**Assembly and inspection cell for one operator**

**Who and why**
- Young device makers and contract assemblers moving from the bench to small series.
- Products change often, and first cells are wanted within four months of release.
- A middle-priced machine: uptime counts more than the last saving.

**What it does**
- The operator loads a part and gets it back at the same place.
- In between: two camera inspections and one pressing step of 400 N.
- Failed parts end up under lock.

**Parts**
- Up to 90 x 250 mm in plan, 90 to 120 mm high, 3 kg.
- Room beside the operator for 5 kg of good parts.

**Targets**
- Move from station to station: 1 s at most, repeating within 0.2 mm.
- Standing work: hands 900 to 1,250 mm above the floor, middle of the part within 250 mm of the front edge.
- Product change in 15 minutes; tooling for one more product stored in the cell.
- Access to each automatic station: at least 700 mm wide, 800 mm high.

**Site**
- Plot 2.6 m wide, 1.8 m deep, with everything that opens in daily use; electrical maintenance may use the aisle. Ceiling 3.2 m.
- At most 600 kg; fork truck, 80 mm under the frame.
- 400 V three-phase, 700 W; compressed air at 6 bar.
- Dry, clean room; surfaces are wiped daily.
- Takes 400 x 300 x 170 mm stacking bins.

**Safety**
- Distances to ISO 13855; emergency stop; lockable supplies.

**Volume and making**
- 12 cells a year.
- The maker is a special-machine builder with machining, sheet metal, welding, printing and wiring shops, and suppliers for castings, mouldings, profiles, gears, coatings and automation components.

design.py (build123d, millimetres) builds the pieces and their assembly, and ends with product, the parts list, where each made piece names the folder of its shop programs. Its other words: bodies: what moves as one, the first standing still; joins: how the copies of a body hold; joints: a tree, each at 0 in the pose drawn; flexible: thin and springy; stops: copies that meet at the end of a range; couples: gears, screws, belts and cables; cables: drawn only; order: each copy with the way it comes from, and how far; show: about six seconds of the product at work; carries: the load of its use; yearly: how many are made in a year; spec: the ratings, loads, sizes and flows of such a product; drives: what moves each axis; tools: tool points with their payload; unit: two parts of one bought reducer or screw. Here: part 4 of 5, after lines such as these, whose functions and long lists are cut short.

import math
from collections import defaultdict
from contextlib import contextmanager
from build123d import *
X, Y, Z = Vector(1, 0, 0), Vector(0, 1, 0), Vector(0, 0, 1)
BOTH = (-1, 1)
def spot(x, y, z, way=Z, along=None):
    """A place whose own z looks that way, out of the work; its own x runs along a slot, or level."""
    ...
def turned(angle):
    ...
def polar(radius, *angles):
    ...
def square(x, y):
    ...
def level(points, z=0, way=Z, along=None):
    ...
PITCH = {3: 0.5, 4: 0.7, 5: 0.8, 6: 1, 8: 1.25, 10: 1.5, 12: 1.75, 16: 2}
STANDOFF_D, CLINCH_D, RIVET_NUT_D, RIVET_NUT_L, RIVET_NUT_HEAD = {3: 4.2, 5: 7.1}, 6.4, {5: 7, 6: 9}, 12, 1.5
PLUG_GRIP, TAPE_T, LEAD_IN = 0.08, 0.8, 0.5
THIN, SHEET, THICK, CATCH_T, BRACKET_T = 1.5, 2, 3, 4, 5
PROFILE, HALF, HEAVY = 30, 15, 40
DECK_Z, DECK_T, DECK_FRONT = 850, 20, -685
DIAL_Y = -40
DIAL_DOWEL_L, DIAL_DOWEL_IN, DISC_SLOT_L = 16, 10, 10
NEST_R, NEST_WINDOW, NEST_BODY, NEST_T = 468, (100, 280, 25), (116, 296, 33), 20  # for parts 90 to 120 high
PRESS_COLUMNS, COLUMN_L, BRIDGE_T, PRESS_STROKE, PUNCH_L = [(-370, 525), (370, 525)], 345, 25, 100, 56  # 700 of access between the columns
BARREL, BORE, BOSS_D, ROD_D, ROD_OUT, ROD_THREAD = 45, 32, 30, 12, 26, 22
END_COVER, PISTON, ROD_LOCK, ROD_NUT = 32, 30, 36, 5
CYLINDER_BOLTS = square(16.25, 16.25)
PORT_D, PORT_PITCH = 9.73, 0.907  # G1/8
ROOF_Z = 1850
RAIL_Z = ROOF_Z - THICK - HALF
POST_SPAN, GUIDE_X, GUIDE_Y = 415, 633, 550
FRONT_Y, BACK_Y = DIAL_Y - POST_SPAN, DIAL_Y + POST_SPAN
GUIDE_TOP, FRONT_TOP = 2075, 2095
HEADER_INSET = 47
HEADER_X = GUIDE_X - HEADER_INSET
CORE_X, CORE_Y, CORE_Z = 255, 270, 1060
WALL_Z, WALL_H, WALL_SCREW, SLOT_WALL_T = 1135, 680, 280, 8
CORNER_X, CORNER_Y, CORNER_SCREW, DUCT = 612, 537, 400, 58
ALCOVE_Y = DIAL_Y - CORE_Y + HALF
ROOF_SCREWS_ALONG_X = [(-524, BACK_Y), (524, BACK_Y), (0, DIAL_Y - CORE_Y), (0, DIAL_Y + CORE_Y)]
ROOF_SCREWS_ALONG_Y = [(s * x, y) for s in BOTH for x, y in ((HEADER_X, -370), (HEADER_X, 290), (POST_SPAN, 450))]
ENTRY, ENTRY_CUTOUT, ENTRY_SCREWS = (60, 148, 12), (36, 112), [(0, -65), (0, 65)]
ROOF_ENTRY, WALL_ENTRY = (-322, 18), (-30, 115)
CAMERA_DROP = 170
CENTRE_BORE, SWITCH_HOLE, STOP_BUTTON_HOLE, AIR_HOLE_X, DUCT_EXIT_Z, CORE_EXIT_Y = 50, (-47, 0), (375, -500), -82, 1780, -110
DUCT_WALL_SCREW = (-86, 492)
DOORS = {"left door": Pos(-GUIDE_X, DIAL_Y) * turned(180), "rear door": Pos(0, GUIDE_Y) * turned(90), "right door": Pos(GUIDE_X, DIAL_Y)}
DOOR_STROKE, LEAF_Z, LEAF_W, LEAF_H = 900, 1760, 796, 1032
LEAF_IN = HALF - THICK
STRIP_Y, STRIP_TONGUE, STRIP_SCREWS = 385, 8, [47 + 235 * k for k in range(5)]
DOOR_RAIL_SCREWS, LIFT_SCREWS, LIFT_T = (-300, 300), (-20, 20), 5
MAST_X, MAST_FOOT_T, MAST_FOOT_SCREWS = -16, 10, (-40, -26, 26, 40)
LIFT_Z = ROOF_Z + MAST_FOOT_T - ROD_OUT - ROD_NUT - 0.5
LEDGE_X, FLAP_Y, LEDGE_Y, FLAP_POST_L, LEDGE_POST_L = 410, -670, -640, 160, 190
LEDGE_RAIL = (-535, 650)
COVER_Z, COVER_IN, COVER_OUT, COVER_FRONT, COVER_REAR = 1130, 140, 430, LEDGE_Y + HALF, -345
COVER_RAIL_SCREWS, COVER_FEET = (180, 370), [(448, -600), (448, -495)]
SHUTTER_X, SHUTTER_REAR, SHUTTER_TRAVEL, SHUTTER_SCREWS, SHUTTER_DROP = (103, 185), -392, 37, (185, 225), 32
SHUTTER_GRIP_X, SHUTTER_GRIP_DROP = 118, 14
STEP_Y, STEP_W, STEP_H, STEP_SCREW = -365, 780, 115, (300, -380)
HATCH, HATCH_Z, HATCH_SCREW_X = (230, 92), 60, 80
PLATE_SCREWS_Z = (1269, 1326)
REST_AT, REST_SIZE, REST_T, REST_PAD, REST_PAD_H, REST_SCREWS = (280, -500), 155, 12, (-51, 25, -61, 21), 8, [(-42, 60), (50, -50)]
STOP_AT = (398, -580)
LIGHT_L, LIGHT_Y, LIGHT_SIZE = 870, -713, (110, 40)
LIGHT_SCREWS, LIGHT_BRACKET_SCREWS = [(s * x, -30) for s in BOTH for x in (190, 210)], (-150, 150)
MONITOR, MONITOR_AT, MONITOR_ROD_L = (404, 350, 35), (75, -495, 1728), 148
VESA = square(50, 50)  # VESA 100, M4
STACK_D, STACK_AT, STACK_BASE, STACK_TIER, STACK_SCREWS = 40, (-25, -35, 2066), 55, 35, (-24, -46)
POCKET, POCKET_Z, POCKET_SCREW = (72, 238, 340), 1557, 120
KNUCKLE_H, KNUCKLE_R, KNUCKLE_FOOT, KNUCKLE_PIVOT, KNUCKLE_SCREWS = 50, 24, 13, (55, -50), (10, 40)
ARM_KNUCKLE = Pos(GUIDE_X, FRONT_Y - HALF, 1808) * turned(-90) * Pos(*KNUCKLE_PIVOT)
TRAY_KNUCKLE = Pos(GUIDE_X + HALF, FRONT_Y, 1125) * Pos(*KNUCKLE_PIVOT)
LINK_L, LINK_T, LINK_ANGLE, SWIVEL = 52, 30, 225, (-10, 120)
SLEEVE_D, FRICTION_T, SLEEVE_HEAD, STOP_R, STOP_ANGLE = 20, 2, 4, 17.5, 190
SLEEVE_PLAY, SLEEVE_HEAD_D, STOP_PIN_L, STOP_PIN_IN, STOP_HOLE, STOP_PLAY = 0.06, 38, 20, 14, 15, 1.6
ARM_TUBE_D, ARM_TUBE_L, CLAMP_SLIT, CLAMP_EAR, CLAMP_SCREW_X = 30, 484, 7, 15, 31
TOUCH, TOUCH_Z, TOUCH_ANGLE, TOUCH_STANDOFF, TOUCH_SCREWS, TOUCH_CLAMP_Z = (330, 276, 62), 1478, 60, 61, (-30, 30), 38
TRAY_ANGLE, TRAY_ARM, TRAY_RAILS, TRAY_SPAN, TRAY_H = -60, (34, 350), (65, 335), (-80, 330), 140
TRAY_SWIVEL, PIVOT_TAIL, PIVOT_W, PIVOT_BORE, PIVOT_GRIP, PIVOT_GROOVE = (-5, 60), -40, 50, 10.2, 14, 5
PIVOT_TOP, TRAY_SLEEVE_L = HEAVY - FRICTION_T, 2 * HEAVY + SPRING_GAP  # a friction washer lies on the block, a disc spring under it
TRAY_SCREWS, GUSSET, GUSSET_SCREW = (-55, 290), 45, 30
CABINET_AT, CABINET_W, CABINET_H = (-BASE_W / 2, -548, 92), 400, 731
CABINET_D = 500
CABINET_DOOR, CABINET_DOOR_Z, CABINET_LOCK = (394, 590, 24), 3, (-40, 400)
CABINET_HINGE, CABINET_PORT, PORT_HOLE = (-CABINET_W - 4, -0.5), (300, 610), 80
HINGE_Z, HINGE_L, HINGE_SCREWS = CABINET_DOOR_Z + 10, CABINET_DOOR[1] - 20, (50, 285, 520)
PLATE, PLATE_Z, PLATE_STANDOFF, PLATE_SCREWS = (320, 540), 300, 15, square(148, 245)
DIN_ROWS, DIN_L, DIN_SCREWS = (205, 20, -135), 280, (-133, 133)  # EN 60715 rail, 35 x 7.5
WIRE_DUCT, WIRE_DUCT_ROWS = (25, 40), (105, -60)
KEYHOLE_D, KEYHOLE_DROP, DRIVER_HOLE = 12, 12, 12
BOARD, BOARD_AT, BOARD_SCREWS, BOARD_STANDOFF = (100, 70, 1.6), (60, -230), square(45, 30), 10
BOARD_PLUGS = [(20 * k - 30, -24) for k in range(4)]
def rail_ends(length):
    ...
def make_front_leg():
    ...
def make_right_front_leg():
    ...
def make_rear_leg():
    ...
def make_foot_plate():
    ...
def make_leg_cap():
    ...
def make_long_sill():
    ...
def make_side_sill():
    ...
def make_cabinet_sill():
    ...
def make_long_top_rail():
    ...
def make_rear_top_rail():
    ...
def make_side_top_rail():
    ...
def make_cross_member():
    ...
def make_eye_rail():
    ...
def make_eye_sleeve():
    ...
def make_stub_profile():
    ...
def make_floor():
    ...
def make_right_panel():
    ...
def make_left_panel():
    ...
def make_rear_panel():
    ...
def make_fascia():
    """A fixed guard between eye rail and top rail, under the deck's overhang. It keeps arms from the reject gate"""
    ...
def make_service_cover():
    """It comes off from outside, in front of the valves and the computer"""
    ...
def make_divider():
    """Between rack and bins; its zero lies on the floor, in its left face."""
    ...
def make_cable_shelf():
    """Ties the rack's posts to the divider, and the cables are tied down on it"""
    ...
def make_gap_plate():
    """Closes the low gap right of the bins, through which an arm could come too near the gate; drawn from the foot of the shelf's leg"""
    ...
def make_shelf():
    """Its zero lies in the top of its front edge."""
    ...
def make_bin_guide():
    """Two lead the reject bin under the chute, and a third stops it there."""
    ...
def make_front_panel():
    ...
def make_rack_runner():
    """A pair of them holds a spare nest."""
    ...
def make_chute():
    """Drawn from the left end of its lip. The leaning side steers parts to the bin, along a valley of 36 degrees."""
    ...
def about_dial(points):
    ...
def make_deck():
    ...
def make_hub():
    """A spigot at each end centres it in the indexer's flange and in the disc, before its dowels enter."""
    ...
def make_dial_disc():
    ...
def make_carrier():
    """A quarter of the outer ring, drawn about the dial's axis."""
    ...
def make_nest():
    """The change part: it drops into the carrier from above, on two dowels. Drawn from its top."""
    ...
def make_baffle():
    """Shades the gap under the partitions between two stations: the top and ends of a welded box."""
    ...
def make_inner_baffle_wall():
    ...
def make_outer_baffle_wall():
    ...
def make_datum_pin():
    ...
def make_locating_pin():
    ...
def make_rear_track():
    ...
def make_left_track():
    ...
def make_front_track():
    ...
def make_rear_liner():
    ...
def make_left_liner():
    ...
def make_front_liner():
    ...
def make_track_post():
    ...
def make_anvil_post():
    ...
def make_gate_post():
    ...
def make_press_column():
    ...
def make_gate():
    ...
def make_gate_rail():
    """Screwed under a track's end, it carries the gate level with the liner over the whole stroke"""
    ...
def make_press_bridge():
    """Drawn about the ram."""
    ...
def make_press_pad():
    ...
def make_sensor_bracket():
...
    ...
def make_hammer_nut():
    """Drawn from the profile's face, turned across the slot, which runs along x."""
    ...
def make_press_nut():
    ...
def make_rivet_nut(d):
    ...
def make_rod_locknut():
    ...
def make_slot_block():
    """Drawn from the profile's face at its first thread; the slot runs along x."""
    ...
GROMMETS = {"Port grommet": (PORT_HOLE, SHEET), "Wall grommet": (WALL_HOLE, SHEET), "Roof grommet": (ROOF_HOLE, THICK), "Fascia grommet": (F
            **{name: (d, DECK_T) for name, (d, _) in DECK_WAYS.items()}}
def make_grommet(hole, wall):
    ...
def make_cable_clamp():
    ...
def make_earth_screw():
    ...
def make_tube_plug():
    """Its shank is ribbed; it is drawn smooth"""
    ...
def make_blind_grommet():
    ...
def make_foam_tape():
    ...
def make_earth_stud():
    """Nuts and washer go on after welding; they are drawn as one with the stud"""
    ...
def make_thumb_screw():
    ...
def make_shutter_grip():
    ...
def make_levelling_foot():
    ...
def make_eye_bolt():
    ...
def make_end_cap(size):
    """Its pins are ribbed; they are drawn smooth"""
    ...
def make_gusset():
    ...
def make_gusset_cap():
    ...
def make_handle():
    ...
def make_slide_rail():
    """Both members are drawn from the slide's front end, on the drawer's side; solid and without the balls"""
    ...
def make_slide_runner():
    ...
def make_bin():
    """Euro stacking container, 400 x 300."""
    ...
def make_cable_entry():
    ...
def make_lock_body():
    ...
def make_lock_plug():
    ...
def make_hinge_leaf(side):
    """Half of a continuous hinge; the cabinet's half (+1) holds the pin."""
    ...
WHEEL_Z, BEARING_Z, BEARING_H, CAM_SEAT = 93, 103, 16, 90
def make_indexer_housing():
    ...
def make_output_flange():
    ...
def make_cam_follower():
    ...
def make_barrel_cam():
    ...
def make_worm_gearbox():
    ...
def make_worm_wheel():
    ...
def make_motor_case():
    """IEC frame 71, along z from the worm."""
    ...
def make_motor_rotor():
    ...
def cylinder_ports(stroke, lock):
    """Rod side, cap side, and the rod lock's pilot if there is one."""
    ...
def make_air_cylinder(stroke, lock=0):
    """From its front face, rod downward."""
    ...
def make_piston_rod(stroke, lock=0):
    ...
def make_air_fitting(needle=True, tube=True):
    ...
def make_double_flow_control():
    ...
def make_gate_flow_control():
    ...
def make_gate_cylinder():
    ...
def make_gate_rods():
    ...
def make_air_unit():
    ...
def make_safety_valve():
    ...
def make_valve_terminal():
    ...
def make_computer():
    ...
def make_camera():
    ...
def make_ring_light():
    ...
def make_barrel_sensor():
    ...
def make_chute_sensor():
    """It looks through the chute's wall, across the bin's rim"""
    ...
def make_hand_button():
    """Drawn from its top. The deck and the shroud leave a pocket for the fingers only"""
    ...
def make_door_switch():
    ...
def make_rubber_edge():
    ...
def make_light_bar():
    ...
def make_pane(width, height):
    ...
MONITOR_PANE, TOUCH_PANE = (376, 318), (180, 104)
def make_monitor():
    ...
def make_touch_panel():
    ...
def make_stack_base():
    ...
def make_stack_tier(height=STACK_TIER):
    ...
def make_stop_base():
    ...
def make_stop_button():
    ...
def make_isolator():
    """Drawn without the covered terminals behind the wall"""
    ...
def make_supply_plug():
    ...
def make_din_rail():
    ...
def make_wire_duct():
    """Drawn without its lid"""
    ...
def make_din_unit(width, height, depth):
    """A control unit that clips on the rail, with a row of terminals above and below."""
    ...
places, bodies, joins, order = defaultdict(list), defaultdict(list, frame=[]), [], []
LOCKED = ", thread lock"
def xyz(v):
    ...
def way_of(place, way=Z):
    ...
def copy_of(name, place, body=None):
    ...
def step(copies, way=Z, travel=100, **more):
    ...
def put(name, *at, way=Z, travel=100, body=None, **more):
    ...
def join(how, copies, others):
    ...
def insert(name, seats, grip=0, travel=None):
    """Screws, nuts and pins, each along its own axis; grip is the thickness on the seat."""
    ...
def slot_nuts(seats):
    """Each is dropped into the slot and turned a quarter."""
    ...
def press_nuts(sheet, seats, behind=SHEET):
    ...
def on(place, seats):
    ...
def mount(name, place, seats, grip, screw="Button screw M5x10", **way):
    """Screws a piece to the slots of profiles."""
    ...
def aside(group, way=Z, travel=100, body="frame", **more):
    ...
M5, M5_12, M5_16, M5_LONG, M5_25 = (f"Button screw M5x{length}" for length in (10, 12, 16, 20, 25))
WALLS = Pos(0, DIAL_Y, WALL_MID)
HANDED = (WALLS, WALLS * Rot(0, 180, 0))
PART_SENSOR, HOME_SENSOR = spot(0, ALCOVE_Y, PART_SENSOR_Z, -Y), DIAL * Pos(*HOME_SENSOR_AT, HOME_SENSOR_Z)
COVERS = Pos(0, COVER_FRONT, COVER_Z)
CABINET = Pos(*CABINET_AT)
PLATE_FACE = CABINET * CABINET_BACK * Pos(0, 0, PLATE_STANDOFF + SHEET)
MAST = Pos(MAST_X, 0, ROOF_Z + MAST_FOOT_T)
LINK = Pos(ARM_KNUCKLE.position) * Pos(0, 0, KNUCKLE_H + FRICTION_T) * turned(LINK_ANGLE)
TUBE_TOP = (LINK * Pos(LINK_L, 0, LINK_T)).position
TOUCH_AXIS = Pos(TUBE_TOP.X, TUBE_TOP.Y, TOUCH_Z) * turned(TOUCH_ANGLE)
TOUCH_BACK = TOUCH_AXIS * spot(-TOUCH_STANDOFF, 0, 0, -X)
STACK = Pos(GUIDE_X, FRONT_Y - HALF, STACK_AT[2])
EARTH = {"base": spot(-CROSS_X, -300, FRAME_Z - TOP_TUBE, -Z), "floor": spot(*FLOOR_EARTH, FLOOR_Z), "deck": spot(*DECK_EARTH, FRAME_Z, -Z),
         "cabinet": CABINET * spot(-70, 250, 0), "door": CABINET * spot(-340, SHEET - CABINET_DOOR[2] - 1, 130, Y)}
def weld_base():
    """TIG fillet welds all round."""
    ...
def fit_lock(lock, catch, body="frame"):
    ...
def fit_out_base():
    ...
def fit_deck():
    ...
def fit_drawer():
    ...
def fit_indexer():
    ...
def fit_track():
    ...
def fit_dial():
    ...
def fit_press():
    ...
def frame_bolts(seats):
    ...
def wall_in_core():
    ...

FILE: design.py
def erect_enclosure():
    wing_x, short_y = (GUIDE_X + POST_SPAN) / 2, (GUIDE_Y + BACK_Y) / 2
    right_wing = spot(wing_x, FRONT_Y, DECK_Z, -Y)
    put("Slot block", *(knuckle * KNUCKLE_SEATS[0] for knuckle in (ARM_KNUCKLE, TRAY_KNUCKLE)), travel=1100)
    put("Left wing wall", spot(-wing_x, FRONT_Y, DECK_Z, -Y), travel=1300)
    put("Right wing wall", right_wing, travel=1300)
    for s, side in zip(BOTH, ("left", "right")):
        wall = spot(s * wing_x, BACK_Y, DECK_Z, Y * -s)
        x, _, z = (wall * Pos(*DUCT_WALL_SCREW)).position
        with aside(side + " duct wall", travel=1300):
            put("Duct wall", wall)
            insert(M5_16, [spot(x, BACK_Y, z, -Y)], SLOT_WALL_T / 2)  # the lines in the duct are tied to it
            insert("Nut M5", [spot(x, BACK_Y, z, Y)], SLOT_WALL_T / 2)
    put("Short wall", *(spot(s * POST_SPAN, short_y, DECK_Z, X) for s in BOTH), travel=1300)
    wings = [Pos(s * wing_x, y, RAIL_Z) * Plane((0, 0, 0), X * s, Z * s * back).location for s in BOTH for y, back in ((FRONT_Y, 1), (BACK_Y, -1))]
    shorts = [spot(s * POST_SPAN, short_y, RAIL_Z, Z * s, Y) for s in BOTH]
    headers = [Pos(s * HEADER_X, DIAL_Y, RAIL_Z) * turned(90 * s) for s in BOTH]
    crosses = [Pos(0, DIAL_Y, RAIL_Z) * turned(a) * Pos(0, -CORE_Y) for a in (0, 180)]
    slot_nuts(on(WALLS, ALCOVE_SIDE_SEATS))
    with aside("roof frame", travel=1100):
        put("Camera rail", Pos(-NEST_R, DIAL_Y, RAIL_Z) * turned(90))
        for cross in crosses:
            put("Cross rail", cross)
        put("Camera rail", Pos(NEST_R, DIAL_Y, RAIL_Z) * turned(90))
        put("Hanging post", *level(about_dial(square(CORE_X, CORE_Y)), CORE_Z), way=-Z)
        frame_bolts([seat for cross in crosses for seat in on(cross, HANGER_BOLTS + CAMERA_RAIL_BOLTS)])
        for name, rails, seats in (("Side header", headers, HEADER_BOLTS), ("Wing rail", wings, WING_BOLTS)):
            put(name, *rails)
            frame_bolts([seat for place in rails for seat in on(place, seats)])
        wall_in_core()
    with aside("rear header", travel=300):
        put("Rear header", Pos(0, GUIDE_Y - HEADER_INSET, RAIL_Z))
        put("Short rail", *shorts)
        frame_bolts([seat for place in shorts for seat in on(place, SHORT_BOLTS)])
    frame_bolts([place * post_bolts(RAIL_Z)[0] for name in ("Front post", "Guide post", "Inner post") for place in places[name]])
    for s in BOTH:
        station = Pos(s * NEST_R, DIAL_Y, RAIL_Z - HALF)
        mount("Camera bracket", station, CAMERA_RAIL_SEATS, THICK)
        put("Camera", station, path=[[0, 0, 15], [s * 200, 0, 0]])
        put("Ring light", station * Pos(0, 0, -CAMERA_DROP), way=-Z)
        insert("Button screw M4x10", on(station, CAMERA_SEATS + RING_SEATS))
    insert(M5, on(WALLS, ALCOVE_SIDE_SEATS), SHEET)
    for place in HANDED:
        mount("Partition", place, PARTITION_SEATS, SHEET, way=-Y, travel=60)
        insert(M5, on(place, CORE_SIDE_SEATS), 2 * SHEET)
    for s in BOTH:
        mount("Corner cover", Pos(s * CORNER_X, CORNER_Y, (DECK_Z + ROOF_Z) / 2) * Rot(0, 90 - 90 * s, 0), CORNER_SEATS, SHEET, way=Z, travel=1300)
    roof = Pos(0, 0, ROOF_Z - THICK)
    slot_nuts([door * spot(-HEADER_INSET, y, ROOF_Z - THICK, Z, Y) for door in DOORS.values() for y in MAST_FOOT_SCREWS])
    seats = level(ROOF_SCREWS_ALONG_X) + level(ROOF_SCREWS_ALONG_Y, along=Y)
    above, beside = Pos(*ROOF_ENTRY, ROOF_Z), right_wing * Pos(*WALL_ENTRY, SLOT_WALL_T / 2)
    slot_nuts(on(roof, seats))
    with aside("roof", travel=300):
        press_nuts(put("Roof", roof), on(above, level(ENTRY_SCREWS)), THICK)
        insert("Roof grommet", [door * spot(AIR_HOLE_X, 0, ROOF_Z - THICK, -Z) for door in DOORS.values()])
    insert(M5, on(roof, seats), THICK)
    for entry, screw in ((above, M5_LONG), (beside, M5_25)):
        insert("Cable entry", [entry])
        insert(screw, on(entry, level(ENTRY_SCREWS)), ENTRY[2])
    insert("Nut M5", on(beside, level(ENTRY_SCREWS, -SLOT_WALL_T, -Z)))


def hang_door(name, door):
    inside = [door * spot(HALF, y, LEAF_Z + HALF, -X) for y in DOOR_RAIL_SCREWS + LIFT_SCREWS]
    under = [[0, 0, -150], xyz(way_of(door, X) * 200)]
    with aside(name, travel=400, body=name):
        foot_rail = door * Pos(PROFILE, 0, LEAF_Z + HALF) * turned(90)
        rail_copy = put("Door rail", foot_rail)
        join("glue", put("Rubber edge", foot_rail * Pos(0, 0, -HALF), way=way_of(door, Y), travel=LEAF_W + 20), rail_copy)  # the slot holds it; only its ends are glued
        slot_nuts(inside)
        leaf = door * spot(LEAF_IN, 0, LEAF_Z, X)
        put("Door leaf", leaf, way=way_of(door, -X))
        insert(M5, inside[:2], THICK)
        put("Edge strip", *(door * turned(a) * Pos(0, STRIP_Y, LEAF_Z) for a in (0, 180)), way=way_of(door, -X))
        insert(M5_LONG, on(leaf, level(LEAF_SCREWS)), THICK)
    put("Lift bracket", door * Pos(0, 0, LEAF_Z), way=-Z, body=name)
    put(M5_16, *(seat * Pos(0, 0, THICK + LIFT_T) for seat in inside[2:]), path=[xyz(way_of(door, -X) * 25), *under], body=name)
    mast = door * MAST
    with aside(name + " mast", travel=1000):
        step([copy_of("Door cylinder", mast), copy_of("Door rod", mast, name)])
        for fitting, port in zip(("Double flow control", "Exhaust throttle", "Pilot elbow"), cylinder_ports(DOOR_STROKE, ROD_LOCK)):
            insert(fitting, [mast * port])
        put("Rod nut", door * spot(MAST_X, 0, LIFT_Z, Z, Y), way=-Z, body=name)
        put("Mast foot", mast * Pos(0, 0, -MAST_FOOT_T), way=-Z)
        insert("Countersunk screw M6x20", on(mast, level(CYLINDER_BOLTS, 0, -Z)), MAST_FOOT_T)
    insert(M5_LONG + LOCKED, [door * spot(-HEADER_INSET, y, ROOF_Z) for y in MAST_FOOT_SCREWS], MAST_FOOT_T)
    put("Rod locknut", door * spot(MAST_X, 0, LIFT_Z - LIFT_T, -Z, Y), path=under, body=name)


def fit_loading_place():
    ledge = Pos(sum(LEDGE_RAIL) / 2, LEDGE_Y, DECK_Z + LEDGE_POST_L + HALF)
    flap = Pos(0, FLAP_Y, DECK_Z + FLAP_POST_L + HALF)
    step_seats = [spot(s * STEP_SCREW[0], STEP_SCREW[1], COVER_Z) for s in BOTH]
    with aside("covers", -Y, 400):
        bar = put("Ledge rail", ledge)
        join("press", insert("End cap", on(ledge, rail_ends(LEDGE_RAIL[1] - LEDGE_RAIL[0]))), bar)
        for s, side in zip(BOTH, ("Left", "Right")):
            cover = mount(side + " cover", COVERS, [spot(s * seat.position.X, 0, seat.position.Z, Y) for seat in COVER_SEATS], SHEET)
            thumbs = [COVERS * spot(s * x, 0, -SHUTTER_DROP, -Y) for x in SHUTTER_SCREWS]
            press_nuts(cover, [*thumbs, step_seats[s > 0]])
            with aside(side.lower() + " shutter", body=side.lower() + " shutter"):
                shutter, grip = put(side + " shutter", COVERS), [COVERS * spot(s * SHUTTER_GRIP_X, 0, -SHUTTER_GRIP_DROP, -Y)]
                join("press", put("Grip stud", *grip, way=Y, travel=15), shutter)
                insert("Shutter grip", grip, SHEET)
            insert("Thumb screw", thumbs, SHEET)
        rest, stop = Pos(*REST_AT, COVER_Z), Pos(*STOP_AT, COVER_Z)
        put("Part rest", rest)
        insert(M5_12, on(rest, level(REST_SCREWS, 0, -Z)), SHEET)
        step([copy_of("Stop button base", stop), copy_of("Stop button", stop)])
        insert("Ring nut", [stop * Rot(180, 0, 0)], SHEET)
    bar = put("Flap rail", flap, way=-Y)
    join("press", insert("End cap", on(flap, rail_ends(2 * LEDGE_X + PROFILE))), bar)
    frame_bolts(on(ledge, LEDGE_BOLTS) + on(flap, FLAP_BOLTS))
    insert(M5, level([(s * x, y) for s in BOTH for x, y in COVER_FEET], DECK_Z), SHEET)
    for s in BOTH:
        mount("Step bracket", Pos(s * CORE_X, ALCOVE_Y - PROFILE, COVER_Z + STEP_H - SHEET), [STEP_BRACKET_SEAT], THICK)
    hatch = spot(0, STEP_Y, COVER_Z + HATCH_Z, -Y)
    thumbs = on(hatch, level([(s * HATCH_SCREW_X, -15) for s in BOTH]))
    with aside("step", path=[[0, 0, 110], [0, -400, 0]]):
        press_nuts(put("Alcove step", Pos(0, STEP_Y, COVER_Z)), thumbs)
    insert("Button screw M5x8", step_seats, SHEET)  # short, as the parts pass under them
    insert("Hatch", [hatch])
    insert("Thumb screw", thumbs, SHEET)
    mount("Alcove plate", spot(-CORE_X, ALCOVE_Y - PROFILE, PLATE_SCREWS_Z[0], -Y), level([(0, z - PLATE_SCREWS_Z[0]) for z in PLATE_SCREWS_Z], along=Y), THICK)


def fit_lamps_and_monitor():
    lamp_rail, screen = Pos(0, FRONT_Y, FRONT_TOP - HALF), spot(*MONITOR_AT, -Y)
    put("Lamp rail", lamp_rail)
    hang = Pos(*MONITOR_AT) * Pos(*MONITOR_HANG)
    put("Large washer", hang * Pos(0, 0, MONITOR_ROD_L), way=-Y)
    put("Monitor rod", hang, way=-Y)
    frame_bolts([place * post_bolts(FRONT_TOP - HALF)[0] for place in places["Front post"]] + on(lamp_rail, LAMP_RAIL_BOLTS))
    with aside("monitor", -Y, 300):
        step([copy_of("Monitor", screen), copy_of("Monitor screen", screen * Pos(0, 0, MONITOR[2]))])
        put("Monitor bracket", Pos(*MONITOR_AT), way=Y)
        insert("Button screw M4x12", on(screen, level(VESA, 0, -Z)), BRACKET_T)
    put("Button screw M8x20", hang * spot(0, 0, -BRACKET_T, -Z), path=[[0, 0, -26], [0, 100, 0], [0, 0, 400]])
    mount("Light bracket", Pos(0, FRONT_Y, FRONT_TOP), level([(x, 0) for x in LIGHT_BRACKET_SCREWS]), BRACKET_T, M5_12)
    light = Pos(0, LIGHT_Y, FRONT_TOP)
    put("Light bar", light, way=-Z)
    insert(M5_12, on(light, level(LIGHT_SCREWS)), BRACKET_T)
    mount("Stack bracket", STACK, STACK_SEATS, BRACKET_T, M5_12)
    foot = STACK * Pos(*STACK_AT[:2])
    step([copy_of("Stack base", foot), *(copy_of(name, foot * Pos(0, 0, STACK_BASE + k * STACK_TIER)) for k, name in enumerate(("Green lamp", "Amber lamp", "Red lamp", "Stack cap")))])
    insert("Sensor nut", [foot * spot(0, 0, 0, -Z)], BRACKET_T)
    pocket = Pos(-GUIDE_X, FRONT_Y - HALF, POCKET_Z)
    channel = mount("Pocket channel", pocket, POCKET_SEATS, SHEET)
    tapes = put("Foam tape", *(pocket * Pos(s * (POCKET[0] + TAPE_T) / 2, 0) for s in BOTH), way=-Y)
    wrap = put("Document pocket", pocket, way=-Y)
    join("glue", tapes, channel + wrap)
    join("glue", wrap, put("Pocket floor", pocket * Pos(0, 0, -POCKET[2] / 2), way=-Z))


def fit_arm_and_tray():
    for name, place, seat in zip(("arm", "tray"), (ARM_KNUCKLE, TRAY_KNUCKLE), STOP_SEATS):
        with aside(name + " knuckle", way_of(place, X)):
            knuckle = put("Knuckle", place)
            join("press", insert("Stop pin", [place * seat], -STOP_PIN_IN), knuckle)
        insert("Button screw M6x20" + LOCKED, on(place, KNUCKLE_SEATS), KNUCKLE_FOOT)
    top = ARM_KNUCKLE * Pos(0, 0, KNUCKLE_H)
    insert("Friction washer", [top])
    with aside("panel arm", body="panel arm", path=[[0, 0, 20], [0, -400, 0]]):
        tube = put("Arm tube", Pos(TUBE_TOP) * Pos(0, 0, -ARM_TUBE_L))
        join("press", insert("Tube plug", [Pos(TUBE_TOP), Pos(TUBE_TOP) * spot(0, 0, -ARM_TUBE_L, -Z)]), tube)
        clamp = TOUCH_AXIS * Pos(0, 0, TOUCH_CLAMP_Z - LINK_T / 2)
        join("clamp", put("Arm link", LINK) + put("Panel clamp", clamp, way=-Z, travel=150), tube)
        insert("Cap screw M6x30", [LINK * clamp_seat(LINK_L), clamp * clamp_seat(0)])
        housing, glass = step([copy_of("Touch panel", TOUCH_BACK), copy_of("Touch screen", TOUCH_BACK * Pos(0, 0, TOUCH[2]))], way_of(TOUCH_BACK))
        join("glue", [glass], [housing])  # comes bonded from the panel's maker
        insert(M5_LONG, on(clamp, TOUCH_SEATS))
    insert("Disc spring", [top], FRICTION_T + LINK_T)
    insert("Pivot sleeve", [top])
    insert("Cap screw M10x60" + LOCKED, [top], SLEEVE_L + SLEEVE_HEAD, 65)
    tray = TRAY_KNUCKLE * Pos(0, 0, -2 * HEAVY) * turned(TRAY_ANGLE)
    with aside("tray", body="tray", path=[[0, 0, -10], xyz(way_of(tray, X) * 300)]):
        arm = put("Tray arm", tray * Pos(0, 0, HEAVY))
        put("Pivot block", tray * Pos(0, 0, HEAVY))
        insert("Cap screw M8x35", on(tray * Pos(0, 0, HEAVY), PIVOT_BOLTS), PIVOT_GRIP, 100)
        join("press", insert("Large end cap", [tray * spot(TRAY_ARM[1], 0, HEAVY, X)]), arm)
        for x in TRAY_RAILS:
            for name, angle, reach in (("Tray rail", 0, TRAY_SPAN[1]), ("Tray stub", 180, -TRAY_SPAN[0])):
                side = tray * Pos(x, 0) * turned(angle) * Pos(0, HEAVY / 2)
                put(name, side * Pos(0, (reach - HEAVY / 2) / 2, HALF) * turned(90), way=way_of(side, Y))
                corner = side * Pos(0, 0, PROFILE)
                gusset = mount("Gusset", corner, [spot(0, GUSSET_SCREW, 0, Z, Y), spot(0, 0, GUSSET_SCREW, Y)], 4, M5_12, travel=60)
                join("press", insert("Gusset cap", [corner * spot(0, GUSSET / 2 + 2, GUSSET / 2 + 2, (Y + Z).normalized(), X)]), gusset)  # it clips in
        slot_nuts(on(tray, TRAY_SEATS))
        put("Tray", tray, way=-Z)
        for s, seats in zip(BOTH, (TRAY_SEATS[2:], TRAY_SEATS[:2])):
            put(M5, *on(tray * Pos(0, 0, -THIN), seats), path=[[0, 0, -20], xyz(way_of(tray, X) * s * 100), [0, 0, 200]])
        put("Friction washer", tray * Pos(0, 0, HEAVY + PIVOT_TOP), body="frame")
    under = TRAY_KNUCKLE * spot(0, 0, 0, -Z)
    head = under * Pos(0, 0, TRAY_SLEEVE_L + SLEEVE_HEAD)
    with aside("tray pivot", -Z, 115):
        put("Cap screw M10x110", head * Pos(0, 0, 2))  # thread lock, 45 N m; it clamps the sleeve, not the block
        for name, place in (("Washer M10", head), ("Tray sleeve", under), ("Disc spring", under * Pos(0, 0, 2 * HEAVY))):
            put(name, place, travel=115)


# Control units: rail, place along it, and width, height and depth. The warm ones are on top, under the vents
DIN_UNITS = {
    "Inverter": (0, [-88], (72, 128, 120)), "Contactor": (0, [-19, 29], (45, 78, 90)), "Power supply": (0, [92], (60, 124, 120)),
    "Controller": (1, [-68], (110, 100, 78)), "IO module": (1, [12], (45, 100, 78)), "Safety relay": (1, [62], (45, 100, 115)),
    "Network switch": (1, [106], (30, 100, 80)), "Circuit breaker": (2, [-95], (54, 88, 76)), "Terminal strip": (2, [42], (150, 56, 48)),
}


def fit_cabinet():
    hinge = CABINET * Pos(*CABINET_HINGE, HINGE_Z)
    insert(M5_16, on(CABINET, CABINET_SEATS[1::2]))  # left loose until the cabinet hangs on them
    with aside("cabinet", path=[[0, 0, KEYHOLE_DROP], [-100, 0, 0]]):
        back = put("Cabinet back", CABINET)
        press_nuts(back, on(hinge, hinge_seats(1)), THIN + SHEET)
        front = put("Cabinet front", CABINET, way=-Y)
        insert("Port grommet", [CABINET * spot(0, *CABINET_PORT, X)])
        ends = put("Cabinet end", CABINET * Pos(-CABINET_W / 2, CABINET_D / 2, -SHEET), way=-Z) + put("Cabinet end", CABINET * Pos(-CABINET_W / 2, CABINET_D / 2, CABINET_H))
        join("weld", front, back)
        join("weld", ends, front + back)
        join("weld", insert("Earth stud", [EARTH["cabinet"]]), ends[:1])
        join("press", put("Standoff M5", *on(CABINET * CABINET_BACK, level(PLATE_SCREWS)), way=Y), back)
        join("glue", put("Cabinet mat", CABINET * Pos(-CABINET_W / 2, CABINET_D / 2, CABINET_H + SHEET)), ends[1:])
    insert(M5_16, on(CABINET, CABINET_SEATS[::2]), travel=CABINET_W + 30)  # a long driver reaches all four through the left wall
    insert("Blind grommet", on(CABINET, DRIVER_SEATS))
    with aside("controls", -Y, 600):
        plate = put("Mounting plate", PLATE_FACE * Pos(0, 0, -SHEET))
        rail_seats, duct_seats = (on(PLATE_FACE, level([(x, y) for x in DIN_SCREWS for y in rows])) for rows in (DIN_ROWS, WIRE_DUCT_ROWS))
        press_nuts(plate, rail_seats + duct_seats)
        board = PLATE_FACE * Pos(*BOARD_AT, BOARD_STANDOFF - SHEET)
        join("press", put("Standoff M3", *on(board, level(BOARD_SCREWS, -BOARD_STANDOFF)), way=Y), plate)
        insert("Lamp board", [board])
        insert("Button screw M3x8", on(board, level(BOARD_SCREWS)), BOARD[2])
        rails = insert("DIN rail", [PLATE_FACE * Pos(0, y) for y in DIN_ROWS])
        insert(M5, rail_seats, 1)
        insert("Wire duct", [PLATE_FACE * Pos(0, y) for y in WIRE_DUCT_ROWS])
        insert(M5, duct_seats, SHEET)
        for name, (row, along, _) in DIN_UNITS.items():
            join("snap", insert(name, [PLATE_FACE * Pos(x, DIN_ROWS[row]) for x in along]), [rails[row]])
    insert(M5, on(PLATE_FACE, level(PLATE_SCREWS)))
    for name, seat in (("Isolator", ISOLATOR_SEAT), ("Supply plug", INLET_SEAT)):
        insert(name, [CABINET * seat])
        insert("Ring nut", [CABINET * seat * Rot(180, 0, 0)], SHEET)
    with aside("cabinet door", body="cabinet door", path=[[-15, 0, 0], [0, -100, 0]]):
        door = put("Cabinet door", CABINET * Pos(CABINET_DOOR[0] / 2 - CABINET_W, -CABINET_DOOR[2] - 1, CABINET_DOOR_Z + CABINET_DOOR[1] / 2))
        press_nuts(door, on(hinge, hinge_seats(-1)), THIN + SHEET)
        step([copy_of("Fixed hinge leaf", hinge, "frame"), copy_of("Door hinge leaf", hinge)], -X)
        insert(M5, on(hinge, hinge_seats(-1)))
        fit_lock("cabinet lock", "Door catch", "cabinet door")
        join("weld", insert("Earth stud", [EARTH["door"]]), door)
    insert(M5, on(hinge, hinge_seats(1)))


weld_base()
fit_out_base()
fit_deck()
fit_drawer()
fit_indexer()
fit_track()
fit_dial()
fit_press()
erect_enclosure()
for door_name, door_place in DOORS.items():
    hang_door(door_name, door_place)
fit_loading_place()
fit_lamps_and_monitor()
fit_arm_and_tray()
fit_cabinet()


def copies(name, piece):
    return [place * piece for place in places[name]]


if __name__ == "__main__":
    assembly = Compound(children=[
        *copies("Front leg", make_front_leg()),  # Front leg
        *copies("Foot plate", make_foot_plate()),  # Foot plate
        *copies("Leg cap", make_leg_cap()),  # Leg cap
        *copies("Long sill", make_long_sill()),  # Long sill
        *copies("Long top rail", make_long_top_rail()),  # Long top rail
        *copies("Right front leg", make_right_front_leg()),  # Right front leg
        *copies("Side sill", make_side_sill()),  # Side sill
        *copies("Side top rail", make_side_top_rail()),  # Side top rail
        *copies("Rear leg", make_rear_leg()),  # Rear leg
        *copies("Rear top rail", make_rear_top_rail()),  # Rear top rail
        *copies("Cabinet sill", make_cabinet_sill()),  # Cabinet sill
        *copies("Eye rail", make_eye_rail()),  # Eye rail
        *copies("Eye sleeve", make_eye_sleeve()),  # Eye sleeve
        *copies("Cross member", make_cross_member()),  # Cross member
        *copies("Earth stud", make_earth_stud()),  # Earth stud
        *copies("Rivet nut M5", make_rivet_nut(5)),  # Rivet nut M5
        *copies("Rivet nut M6", make_rivet_nut(6)),  # Rivet nut M6
        *copies("Levelling foot", make_levelling_foot()),  # Levelling foot
        *copies("Nut M16", make_nut(16, 24, 14.8)),  # Nut M16
        *copies("Stub profile", make_stub_profile()),  # Stub profile
        *copies("Cap screw M6x80", make_cap_screw(6, 80)),  # Cap screw M6x80
        *copies("Large end cap", make_end_cap(HEAVY)),  # Large end cap
        *copies("Floor", make_floor()),  # Floor
        *copies("Press nut", make_press_nut()),  # Press nut
        *copies("Earth screw", make_earth_screw()),  # Earth screw
        *copies("Rack post", make_rack_post()),  # Rack post
        *copies("Button screw M8x20", make_button_screw(8, 20)),  # Button screw M8x20
        *copies("Hammer nut", make_hammer_nut()),  # Hammer nut
        *copies("Rack runner", make_rack_runner()),  # Rack runner
        *copies("Button screw M5x25, thread lock", make_button_screw(5, 25)),  # Button screw M5x25, thread lock
        *copies("Air unit", make_air_unit()),  # Air unit
        *copies("Safety valve", make_safety_valve()),  # Safety valve
        *copies("Button screw M5x10", make_button_screw(5, 10)),  # Button screw M5x10
        *copies("Valve terminal", make_valve_terminal()),  # Valve terminal
        *copies("Computer", make_computer()),  # Computer
        *copies("Button screw M5x16", make_button_screw(5, 16)),  # Button screw M5x16
        *copies("Divider", make_divider()),  # Divider
        *copies("Cable shelf", make_cable_shelf()),  # Cable shelf
        *copies("Cable clamp", make_cable_clamp()),  # Cable clamp
        *copies("Shelf", make_shelf()),  # Shelf
        *copies("Gap plate", make_gap_plate()),  # Gap plate

        *copies("Bin guide", make_bin_guide()),  # Bin guide
        *copies("Front panel", make_front_panel()),  # Front panel
        *copies("Bin", make_bin()),  # Bin
        *copies("Lock body", make_lock_body()),  # Lock body
        *copies("Lock plug", make_lock_plug()),  # Lock plug
        *copies("Lock nut", make_nut(16, 24, 8)),  # Lock nut
        *copies("Bin catch", make_bin_catch()),  # Bin catch
        *copies("Button screw M5x12, thread lock", make_button_screw(5, 12)),  # Button screw M5x12, thread lock
        *copies("Eye bolt", make_eye_bolt()),  # Eye bolt
        *copies("Right panel", make_right_panel()),  # Right panel
        *copies("Left panel", make_left_panel()),  # Left panel
        *copies("Rear panel", make_rear_panel()),  # Rear panel
        *copies("Fascia", make_fascia()),  # Fascia
        *copies("Fascia grommet", make_grommet(*GROMMETS["Fascia grommet"])),  # Fascia grommet
        *copies("Service cover", make_service_cover()),  # Service cover
        *copies("Chute", make_chute()),  # Chute
        *copies("Chute sensor", make_chute_sensor()),  # Chute sensor
        *copies("Button screw M5x16, thread lock", make_button_screw(5, 16)),  # Button screw M5x16, thread lock
        *copies("Deck", make_deck()),  # Deck
        *copies("Large deck grommet", make_grommet(*GROMMETS["Large deck grommet"])),  # Large deck grommet
        *copies("Centre grommet", make_grommet(*GROMMETS["Centre grommet"])),  # Centre grommet
        *copies("Small deck grommet", make_grommet(*GROMMETS["Small deck grommet"])),  # Small deck grommet
        *copies("Front post", make_front_post()),  # Front post
        *copies("Guide post", make_guide_post()),  # Guide post
        *copies("Inner post", make_inner_post()),  # Inner post
        *copies("Flap post", make_flap_post()),  # Flap post
        *copies("Ledge post", make_ledge_post()),  # Ledge post
        *copies("Track post", make_track_post()),  # Track post
        *copies("Anvil post", make_anvil_post()),  # Anvil post
        *copies("Gate post", make_gate_post()),  # Gate post
        *copies("Press column", make_press_column()),  # Press column
        *copies("Countersunk screw M8x40, thread lock", make_countersunk_screw(8, 40)),  # Countersunk screw M8x40, thread lock
        *copies("Hand button", make_hand_button()),  # Hand button
        *copies("Cap screw M10x35", make_cap_screw(10, 35)),  # Cap screw M10x35
        *copies("Door switch", make_door_switch()),  # Door switch
        *copies("Button screw M5x20", make_button_screw(5, 20)),  # Button screw M5x20
        *copies("Indexer housing", make_indexer_housing()),  # Indexer housing
        *copies("Output flange", make_output_flange()),  # Output flange
        *copies("Barrel cam", make_barrel_cam()),  # Barrel cam
        *copies("Output bearing outer ring", make_ring(175.1, 200, BEARING_H)),  # Output bearing outer ring
        *copies("Output bearing inner ring", make_ring(150, 175, BEARING_H)),  # Output bearing inner ring
        *copies("Output seal", make_ring(148, 180, 6)),  # Output seal
        *copies("Cam follower", make_cam_follower()),  # Cam follower
        *copies("Cam bearing cup", make_ring(35.1, 47, 15)),  # Cam bearing cup
        *copies("Cam bearing cone", make_ring(20, 35, 15)),  # Cam bearing cone
        *copies("Cam locknut", make_ring(20, 32, 6)),  # Cam locknut
        *copies("Cam seal", make_ring(17.6, 47, 7)),  # Cam seal
        *copies("Worm gearbox", make_worm_gearbox()),  # Worm gearbox
        *copies("Worm wheel", make_worm_wheel()),  # Worm wheel
        *copies("Motor case", make_motor_case()),  # Motor case
        *copies("Motor rotor", make_motor_rotor()),  # Motor rotor
        *copies("Motor stator", make_ring(64.6, 110, 80)),  # Motor stator
        *copies("Motor brake", make_ring(15.2, 88, 45)),  # Motor brake
        *copies("Motor encoder", make_ring(15.2, 58, 38)),  # Motor encoder
        *copies("Hexagon bolt M6x20, thread lock", make_hexagon_bolt(6, 20)),  # Hexagon bolt M6x20, thread lock
        *copies("Dowel 8x30", make_dowel(8, 30)),  # Dowel 8x30
        *copies("Sensor bracket", make_sensor_bracket()),  # Sensor bracket
        *copies("Home sensor", make_barrel_sensor()),  # Home sensor
        *copies("Sensor nut", make_nut(12, 18, 6)),  # Sensor nut
        *copies("Gate cylinder", make_gate_cylinder()),  # Gate cylinder
        *copies("Gate rods", make_gate_rods()),  # Gate rods
        *copies("Gate flow control", make_gate_flow_control()),  # Gate flow control
        *copies("Cap screw M8x40", make_cap_screw(8, 40)),  # Cap screw M8x40
        *copies("Gate", make_gate()),  # Gate
        *copies("Countersunk screw M6x20, thread lock", make_countersunk_screw(6, 20)),  # Countersunk screw M6x20, thread lock
        *copies("Rear track", make_rear_track()),  # Rear track
        *copies("Left track", make_left_track()),  # Left track
        *copies("Front track", make_front_track()),  # Front track
        *copies("Rear liner", make_rear_liner()),  # Rear liner
        *copies("Left liner", make_left_liner()),  # Left liner
        *copies("Front liner", make_front_liner()),  # Front liner
        *copies("Gate rail", make_gate_rail()),  # Gate rail
        *copies("Countersunk screw M8x25", make_countersunk_screw(8, 25)),  # Countersunk screw M8x25
        *copies("Hub", make_hub()),  # Hub
        *copies("Dial disc", make_dial_disc()),  # Dial disc
        *copies("Carrier", make_carrier()),  # Carrier
        *copies("Cap screw M8x16, thread lock", make_cap_screw(8, 16)),  # Cap screw M8x16, thread lock
        *copies("Cap screw M8x25, thread lock", make_cap_screw(8, 25)),  # Cap screw M8x25, thread lock
        *copies("Locating pin", make_locating_pin()),  # Locating pin
        *copies("Datum pin", make_datum_pin()),  # Datum pin
        *copies("Dowel 6x10", make_dowel(6, 10)),  # Dowel 6x10
        *copies("Nest", make_nest()),  # Nest
        *copies("Nest screw", make_button_screw(5, 10)),  # Nest screw
        *copies("Button screw M5x20, thread lock", make_button_screw(5, 20)),  # Button screw M5x20, thread lock
        *copies("Baffle", make_baffle()),  # Baffle
        *copies("Inner baffle wall", make_inner_baffle_wall()),  # Inner baffle wall
        *copies("Outer baffle wall", make_outer_baffle_wall()),  # Outer baffle wall
        *copies("Dowel 8x16", make_dowel(8, DIAL_DOWEL_L)),  # Dowel 8x16
        *copies("Cap screw M8x65, thread lock", make_cap_screw(8, 65)),  # Cap screw M8x65, thread lock
        *copies("Press cylinder", make_air_cylinder(PRESS_STROKE)),  # Press cylinder
        *copies("Press rod", make_piston_rod(PRESS_STROKE)),  # Press rod
        *copies("Flow control", make_air_fitting()),  # Flow control
        *copies("Press bridge", make_press_bridge()),  # Press bridge
        *copies("Cap screw M6x35", make_cap_screw(6, 35)),  # Cap screw M6x35
        *copies("Rod nut", make_nut(10, 16, 5)),  # Rod nut
        *copies("Press pad", make_press_pad()),  # Press pad
        *copies("Slot block", make_slot_block()),  # Slot block
        *copies("Left wing wall", make_left_wing_wall()),  # Left wing wall
        *copies("Right wing wall", make_right_wing_wall()),  # Right wing wall
        *copies("Duct wall", make_duct_wall()),  # Duct wall
        *copies("Short wall", make_short_wall()),  # Short wall
        *copies("Camera rail", make_camera_rail()),  # Camera rail
        *copies("Cross rail", make_cross_rail()),  # Cross rail
        *copies("Hanging post", make_hanging_post()),  # Hanging post
        *copies("Side header", make_side_header()),  # Side header
        *copies("Wing rail", make_wing_rail()),  # Wing rail
        *copies("Alcove wall", make_alcove_wall()),  # Alcove wall
        *copies("Right core wall", make_right_core_wall()),  # Right core wall
        *copies("Left core wall", make_left_core_wall()),  # Left core wall
        *copies("Wall grommet", make_grommet(*GROMMETS["Wall grommet"])),  # Wall grommet
        *copies("Part sensor", make_barrel_sensor()),  # Part sensor
        *copies("Window", make_window()),  # Window
        *copies("Rear core wall", make_rear_core_wall()),  # Rear core wall
        *copies("Rear header", make_rear_header()),  # Rear header
        *copies("Short rail", make_short_rail()),  # Short rail
        *copies("Camera bracket", make_camera_bracket()),  # Camera bracket
        *copies("Camera", make_camera()),  # Camera
        *copies("Ring light", make_ring_light()),  # Ring light
        *copies("Button screw M4x10", make_button_screw(4, 10)),  # Button screw M4x10
        *copies("Partition", make_partition()),  # Partition
        *copies("Corner cover", make_corner_cover()),  # Corner cover
        *copies("Roof", make_roof()),  # Roof
        *copies("Roof grommet", make_grommet(*GROMMETS["Roof grommet"])),  # Roof grommet
        *copies("Cable entry", make_cable_entry()),  # Cable entry
        *copies("Button screw M5x25", make_button_screw(5, 25)),  # Button screw M5x25
        *copies("Nut M5", make_nut(5, 8, 4.7)),  # Nut M5
        *copies("Door rail", make_door_rail()),  # Door rail
        *copies("Rubber edge", make_rubber_edge()),  # Rubber edge
        *copies("Door leaf", make_door_leaf()),  # Door leaf
        *copies("Button screw M5x10, thread lock", make_button_screw(5, 10)),  # Button screw M5x10, thread lock
        *copies("Edge strip", make_edge_strip()),  # Edge strip
        *copies("Lift bracket", make_lift_bracket()),  # Lift bracket
        *copies("Door cylinder", make_air_cylinder(DOOR_STROKE, ROD_LOCK)),  # Door cylinder
        *copies("Door rod", make_piston_rod(DOOR_STROKE, ROD_LOCK)),  # Door rod
        *copies("Double flow control", make_double_flow_control()),  # Double flow control
        *copies("Exhaust throttle", make_air_fitting(tube=False)),  # Exhaust throttle
        *copies("Pilot elbow", make_air_fitting(needle=False)),  # Pilot elbow
        *copies("Mast foot", make_mast_foot()),  # Mast foot
        *copies("Countersunk screw M6x20", make_countersunk_screw(6, 20)),  # Countersunk screw M6x20
        *copies("Rod locknut", make_rod_locknut()),  # Rod locknut
        *copies("Drawer guide", make_drawer_guide()),  # Drawer guide
        *copies("Slide rail", make_slide_rail()),  # Slide rail
        *copies("Slide runner", make_slide_runner()),  # Slide runner
        *copies("Button screw M4x8, thread lock", make_button_screw(4, 8)),  # Button screw M4x8, thread lock
        *copies("Ledge rail", make_ledge_rail()),  # Ledge rail
        *copies("End cap", make_end_cap(PROFILE)),  # End cap
        *copies("Left cover", make_left_cover()),  # Left cover
        *copies("Left shutter", make_left_shutter()),  # Left shutter
        *copies("Grip stud", make_dowel(5, 10)),  # Grip stud
        *copies("Shutter grip", make_shutter_grip()),  # Shutter grip
        *copies("Thumb screw", make_thumb_screw()),  # Thumb screw
        *copies("Right cover", make_right_cover()),  # Right cover
        *copies("Right shutter", make_right_shutter()),  # Right shutter
        *copies("Part rest", make_part_rest()),  # Part rest
        *copies("Button screw M5x12", make_button_screw(5, 12)),  # Button screw M5x12
        *copies("Stop button base", make_stop_base()),  # Stop button base
        *copies("Stop button", make_stop_button()),  # Stop button
        *copies("Ring nut", make_nut(22, 27, 5)),  # Ring nut
        *copies("Flap rail", make_flap_rail()),  # Flap rail
        *copies("Step bracket", make_step_bracket()),  # Step bracket
        *copies("Alcove step", make_alcove_step()),  # Alcove step
        *copies("Button screw M5x8", make_button_screw(5, 8)),  # Button screw M5x8
        *copies("Hatch", make_hatch()),  # Hatch
        *copies("Alcove plate", make_alcove_plate()),  # Alcove plate
        *copies("Drawer", make_drawer()),  # Drawer
        *copies("Handle", make_handle()),  # Handle
        *copies("Lamp rail", make_lamp_rail()),  # Lamp rail
        *copies("Large washer", make_ring(8.4, 24, SHEET)),  # Large washer
        *copies("Monitor rod", make_monitor_rod()),  # Monitor rod
        *copies("Monitor", make_monitor()),  # Monitor
        *copies("Monitor screen", make_pane(*MONITOR_PANE)),  # Monitor screen
        *copies("Monitor bracket", make_monitor_bracket()),  # Monitor bracket
        *copies("Button screw M4x12", make_button_screw(4, 12)),  # Button screw M4x12
        *copies("Light bracket", make_light_bracket()),  # Light bracket
        *copies("Light bar", make_light_bar()),  # Light bar
        *copies("Stack bracket", make_stack_bracket()),  # Stack bracket
        *copies("Stack base", make_stack_base()),  # Stack base
        *copies("Green lamp", make_stack_tier()),  # Green lamp
        *copies("Amber lamp", make_stack_tier()),  # Amber lamp
        *copies("Red lamp", make_stack_tier()),  # Red lamp
        *copies("Stack cap", make_stack_tier(18)),  # Stack cap
        *copies("Pocket channel", make_pocket_channel()),  # Pocket channel
        *copies("Foam tape", make_foam_tape()),  # Foam tape
        *copies("Document pocket", make_document_pocket()),  # Document pocket
        *copies("Pocket floor", make_pocket_floor()),  # Pocket floor
        *copies("Knuckle", make_knuckle()),  # Knuckle
        *copies("Stop pin", make_dowel(5, STOP_PIN_L)),  # Stop pin
        *copies("Button screw M6x20, thread lock", make_button_screw(6, 20)),  # Button screw M6x20, thread lock
        *copies("Friction washer", make_friction_washer()),  # Friction washer
        *copies("Arm tube", make_arm_tube()),  # Arm tube
        *copies("Tube plug", make_tube_plug()),  # Tube plug
        *copies("Arm link", make_arm_link()),  # Arm link
        *copies("Panel clamp", make_panel_clamp()),  # Panel clamp
        *copies("Cap screw M6x30, thread lock", make_cap_screw(6, 30)),  # Cap screw M6x30, thread lock
        *copies("Touch panel", make_touch_panel()),  # Touch panel
        *copies("Touch screen", make_pane(*TOUCH_PANE)),  # Touch screen
        *copies("Disc spring", make_disc_spring()),  # Disc spring
        *copies("Pivot sleeve", make_pivot_sleeve()),  # Pivot sleeve
        *copies("Cap screw M10x60, thread lock", make_cap_screw(10, 60)),  # Cap screw M10x60, thread lock
        *copies("Tray arm", make_tray_arm()),  # Tray arm
        *copies("Pivot block", make_pivot_block()),  # Pivot block
        *copies("Cap screw M8x35, thread lock", make_cap_screw(8, 35)),  # Cap screw M8x35, thread lock
        *copies("Tray rail", make_tray_rail()),  # Tray rail
        *copies("Gusset", make_gusset()),  # Gusset
        *copies("Gusset cap", make_gusset_cap()),  # Gusset cap
        *copies("Tray stub", make_tray_stub()),  # Tray stub
        *copies("Tray", make_tray()),  # Tray
        *copies("Tray sleeve", make_tray_sleeve()),  # Tray sleeve
        *copies("Washer M10", make_ring(10.5, 20, 2)),  # Washer M10
        *copies("Cap screw M10x110", make_cap_screw(10, 110)),  # Cap screw M10x110
        *copies("Cabinet back", make_cabinet_back()),  # Cabinet back
        *copies("Cabinet front", make_cabinet_front()),  # Cabinet front
        *copies("Port grommet", make_grommet(*GROMMETS["Port grommet"])),  # Port grommet
        *copies("Cabinet end", make_cabinet_end()),  # Cabinet end
        *copies("Standoff M5", make_ring(5, STANDOFF_D[5], PLATE_STANDOFF)),  # Standoff M5
        *copies("Cabinet mat", make_cabinet_mat()),  # Cabinet mat
        *copies("Blind grommet", make_blind_grommet()),  # Blind grommet
        *copies("Mounting plate", make_mounting_plate()),  # Mounting plate
        *copies("Standoff M3", make_ring(3, STANDOFF_D[3], BOARD_STANDOFF)),  # Standoff M3
        *copies("Lamp board", make_lamp_board()),  # Lamp board
        *copies("Button screw M3x8", make_button_screw(3, 8)),  # Button screw M3x8
        *copies("DIN rail", make_din_rail()),  # DIN rail
        *copies("Wire duct", make_wire_duct()),  # Wire duct
        *copies("Circuit breaker", make_din_unit(*DIN_UNITS["Circuit breaker"][2])),  # Circuit breaker
        *copies("Contactor", make_din_unit(*DIN_UNITS["Contactor"][2])),  # Contactor
        *copies("Power supply", make_din_unit(*DIN_UNITS["Power supply"][2])),  # Power supply
        *copies("Controller", make_din_unit(*DIN_UNITS["Controller"][2])),  # Controller
        *copies("IO module", make_din_unit(*DIN_UNITS["IO module"][2])),  # IO module
        *copies("Safety relay", make_din_unit(*DIN_UNITS["Safety relay"][2])),  # Safety relay
        *copies("Network switch", make_din_unit(*DIN_UNITS["Network switch"][2])),  # Network switch
        *copies("Inverter", make_din_unit(*DIN_UNITS["Inverter"][2])),  # Inverter
        *copies("Terminal strip", make_din_unit(*DIN_UNITS["Terminal strip"][2])),  # Terminal strip
        *copies("Isolator", make_isolator()),  # Isolator
        *copies("Supply plug", make_supply_plug()),  # Supply plug
        *copies("Cabinet door", make_cabinet_door()),  # Cabinet door
        *copies("Fixed hinge leaf", make_hinge_leaf(1)),  # Fixed hinge leaf
        *copies("Door hinge leaf", make_hinge_leaf(-1)),  # Door hinge leaf
        *copies("Door catch", make_door_catch()),  # Door catch
    ])


# ======== The product
def made(material, finish, *names):
    return {name: {"folder": name.lower().replace(" ", "_"), "material": material, "finish": finish} for name in names}


def bought(what, finish, grams, material="steel", threads=()):
    return {"bought": what, "finish": finish, "material": material, "grams": grams} | ({"threads": list(threads)} if threads else {})


def threads(seats, d, depth, male=False, pitch=None):
    return [{"male": male, "d": d, "pitch": pitch or PITCH[d], "from": xyz(seat.position), "to": xyz((seat * Pos(0, 0, -depth)).position)} for seat in seats]


def cylinder_threads(stroke, lock):
    return threads(level(CYLINDER_BOLTS, 0, -Z), 6, 16) + threads(cylinder_ports(stroke, lock), PORT_D, 8, pitch=PORT_PITCH)


def joint(name, kind, at, axis, span=None, moves=None, base="frame", **more):
    return {"name": name, "type": kind, "on": base, "moves": moves or name, "at": xyz(at.position), "axis": xyz(axis), **({"range": list(span)} if span else {}), **more}


STANDARDS = {"Button screw": "ISO7380", "Cap screw": "ISO4762", "Countersunk screw": "ISO10642", "Hexagon bolt": "ISO4017", "Dowel": "ISO2338", "Nut": "ISO4032", "Washer": "ISO7089"}
INDEXER = "programmable barrel cam indexer gearbox 8:1, followers preloaded free of backlash, flange 185, bore 50, 2700 N m tilting"
GEARMOTOR = "worm gearbox 7.5:1, backlash 5 arcmin, with three-phase motor 400 V 370 W 1400 rpm 2.5 N m, brake 5 N m and encoder"  # 0.09 of play at a nest
DOOR_CYLINDER = "pneumatic cylinder ISO 15552, bore 32, stroke 900, cushioned, with a spring-applied rod lock and two reed switches"
PRESS_CYLINDER = "pneumatic cylinder ISO 15552, bore 32, stroke 100, cushioned, with two reed switches"
GATE_CYLINDER = "pneumatic twin-rod cylinder, two bores 16, stroke 125, cushioned, with two reed switches"
STACK_LIGHT, STOP_BUTTON = "LED stack light 40 mm, 24 V 3 W", "emergency stop button 22 mm, two NC contacts"
SCREEN, TOUCH_PANEL = "monitor 19 inch, 24 V 25 W", "touch panel 7 inch in housing with buttons, 24 V 12 W"
LOCK, HINGE = "quarter-turn cam lock M16", "continuous hinge 40 x 570"
BALL_SLIDE = "ball-bearing drawer slide 35 x 12.7 x 300, travel 215, with end stops and hold-in detent"
WHITE, BLACK, GREY = "#e6eeef paint", "black plastic", "#55565a plastic"
ORIGIN, ROD_END = [Location()], [Pos(0, 0, -ROD_OUT)]


# ======== Wiring and air lines
CABLES = []
LANES = sorted((Vector(i - 2.5, j - 2.5, (i + j) % 6 - 2.5) * 8.5 for i in range(6) for j in range(6)), key=lambda lane: math.hypot(lane.X, lane.Y))
PORT = (CABINET * Pos(0, *CABINET_PORT)).position
POWER, SIGNAL, NETWORK, PROTECTIVE, AIR = "black rubber", "#b9bdbf plastic", "#3468b8 plastic", "#9ac422 plastic", "#cfdde6 plastic"


def cable(d, finish, *corners, last="frame"):
    """A run with each of its corners rounded."""
    corners, marks = [Vector(corner) for corner in corners], []
    for k, (start, end) in enumerate(zip(corners, corners[1:])):
        way, length = (end - start).normalized(), (end - start).length
        before, after = k > 0, k < len(corners) - 2
        bend = 6 * d if length > 7 * d * (before + after) else length / (before + after)
        marks += [["frame", xyz(start + way * s), xyz(way)] for s in sorted({bend * before, length - bend * after})]
    marks[-1][0] = last
    CABLES.append({"d": d, "finish": finish, "through": marks})


def into(seat, straight=40):
    return [(seat * Pos(0, 0, straight)).position, seat.position]


def out_of(seat, straight=40):
    return into(seat, straight)[::-1]


def terminal(name, x=0, row=-1, copy=0):
    """A lead from the upper (+1) or lower row of a control unit, out in front of all units."""
    _, height, depth = DIN_UNITS[name][2]
    return out_of(places[name][copy] * Pos(x, row * (height / 2 - 7), depth - 15), 165 - depth)


def board_plug(k):
    return out_of(places["Lamp board"][0] * Pos(*BOARD_PLUGS[k], BOARD[2]), 140)


def jumper(d, finish, start, end):
    """Between neighbours it hangs in a loop."""
    loop = [start[1] - Z * 70, end[1] - Z * 70 - Y * 70, end[1] - Y * 70] if (start[1] - end[1]).length < 8 * d else [end[1]]
    cable(d, finish, *start, *loop, end[0])


def trunk(start, hole, height, spread=1):
    """From the cabinet, through its port, under the deck to a hole, and up or down to that height."""
    lane = LANES.pop(0)
    port, (x, y, _) = PORT + lane, Vector(hole) + lane * spread
    return [start[0], Vector(start[0].X, port.Y, start[0].Z), Vector(start[0].X, port.Y, port.Z), port + X * 160, Vector(x, y, port.Z), Vector(x, y, height)]


def wire_cabinet():
    """The leads are laid in the wire ducts; they are drawn from terminal to terminal"""
    isolator, inlet = (out_of(CABINET * seat * spot(0, 0, -depth, -Z)) for seat, depth in ((ISOLATOR_SEAT, 16), (INLET_SEAT, 12)))
    jumper(11, POWER, inlet, isolator)
    jumper(8, POWER, isolator, terminal("Circuit breaker", 0, 1))
    jumper(7, POWER, terminal("Circuit breaker", -10), terminal("Contactor", -10, 1))
    jumper(7, POWER, terminal("Contactor", -10), terminal("Contactor", -10, 1, 1))
    jumper(7, POWER, terminal("Contactor", -10, -1, 1), terminal("Inverter", -20, 1))
    jumper(7, POWER, terminal("Circuit breaker", 10), terminal("Power supply", 0, 1))
    jumper(7, SIGNAL, terminal("Power supply"), terminal("Terminal strip", 40, 1))
    for k, name in enumerate(("Controller", "IO module", "Safety relay", "Network switch")):
        jumper(5, SIGNAL, terminal("Terminal strip", 20 * k - 60, 1), terminal(name))
    for k in (0, 1):
        jumper(5, SIGNAL, terminal("Safety relay", 10 * k - 18), terminal("Contactor", 12, -1, k))
    jumper(5, SIGNAL, terminal("Safety relay", 12), terminal("Inverter", 22, 1))
    jumper(5, SIGNAL, terminal("Safety relay", 6), terminal("Controller", 25))  # the switched 24 V for the valves of press and gate
    jumper(5, SIGNAL, terminal("Controller", 40), terminal("IO module", -14))
    jumper(6, NETWORK, terminal("Network switch", -9), terminal("Controller", -30))
    jumper(6, NETWORK, terminal("Network switch", 9), terminal("Inverter", 0, 1))
    jumper(6, SIGNAL, terminal("Terminal strip", -50), board_plug(0))
    jumper(4, PROTECTIVE, inlet, terminal("Terminal strip", -68))
    jumper(4, PROTECTIVE, terminal("Terminal strip", 68), out_of(EARTH["cabinet"] * Pos(0, 0, 20)))
    (stud, above), (behind, door_stud) = out_of(EARTH["cabinet"] * Pos(0, 0, 20)), into(EARTH["door"] * Pos(0, 0, 20), 60)
    along_floor = [(behind.X, y, stud.Z) for y in (stud.Y, behind.Y)]  # to the hinge side, in a loop that lets the door open fully
    cable(4, PROTECTIVE, stud, above, *along_floor, behind, door_stud, last="cabinet door")


def wire_core():
    """All that rises through the indexer's standing bore."""
    centre, behind = (0, DIAL_Y), MONITOR_AT[0]
    cable(5, SIGNAL, *trunk(terminal("IO module", -18, 1), centre, PART_SENSOR_Z + 30), *into(PART_SENSOR * spot(0, 0, -35, -Z)))

    def to_alcove(run, k):
        x, z = polar(12, 90 * k)[0]
        return [*run, *into(spot(SCREEN_HOLE[0] + x, FRONT_Y + 40, SCREEN_HOLE[1] + z, Y), 180)]

    sockets = [into(spot(x, MONITOR_AT[1], SCREEN_HOLE[1], Y)) for x in (12, -12)]
    cable(6, SIGNAL, *to_alcove(trunk(terminal("Terminal strip", -30), centre, SCREEN_HOLE[1]), 0), sockets[0][1])
    lane = LANES.pop(0)
    cable(6, POWER, *to_alcove([*computer_socket(40), computer_socket(40)[1] + Z * 570, *((lane.X, DIAL_Y + lane.Y, z) for z in (752, SCREEN_HOLE[1]))], 2), sockets[1][1])
    gland, top = places["Light bar"][0] * spot(LIGHT_L / 2 + 16, -32, -20, X), FRONT_TOP - 3
    cable(5, SIGNAL, *to_alcove(trunk(board_plug(1), centre, SCREEN_HOLE[1]), 1), (behind - 20, FRONT_Y + 22, 1700), (behind - 20, FRONT_Y + 22, top - 36),
          (140, FRONT_Y, top - 32), (140, FRONT_Y - 30, top - 32), (140, FRONT_Y - 70, top), (140, LIGHT_Y + 60, top - 4), (LIGHT_L / 2 + 42, LIGHT_Y + 60, top - 17), *into(gland, 26))
    cable(5, SIGNAL, *to_alcove(trunk(terminal("IO module", -12, 1), centre, SCREEN_HOLE[1]), 3), (behind - 12, FRONT_Y + 22, 1700), (behind - 12, FRONT_Y + 22, top - 32),
          (GUIDE_X - 80, FRONT_Y + 14, top - 32), (GUIDE_X - 70, FRONT_Y, top - 80), *into(places["Stack base"][0] * spot(0, 0, -28, -Z), 26))
    for k, (s, station) in enumerate(zip(BOTH, places["Camera"])):
        for start, finish, socket, dy in ((terminal("Network switch", 8 * k - 11, 1), NETWORK, spot(0, -30, -60, -Y), 10), (board_plug(2 + k), SIGNAL, spot(0, -48, -CAMERA_DROP - 10, -Y), -10)):
            way_out = spot(s * (CORE_X + 80), DIAL_Y + CORE_EXIT_Y + dy, DUCT_EXIT_Z, X * -s)
            cable(6, finish, *trunk(start, centre, DUCT_EXIT_Z), *into(way_out, 140), *into(station * socket))


def computer_socket(x):
    return out_of(places["Computer"][0] * spot(x, -95, 35, -Y))
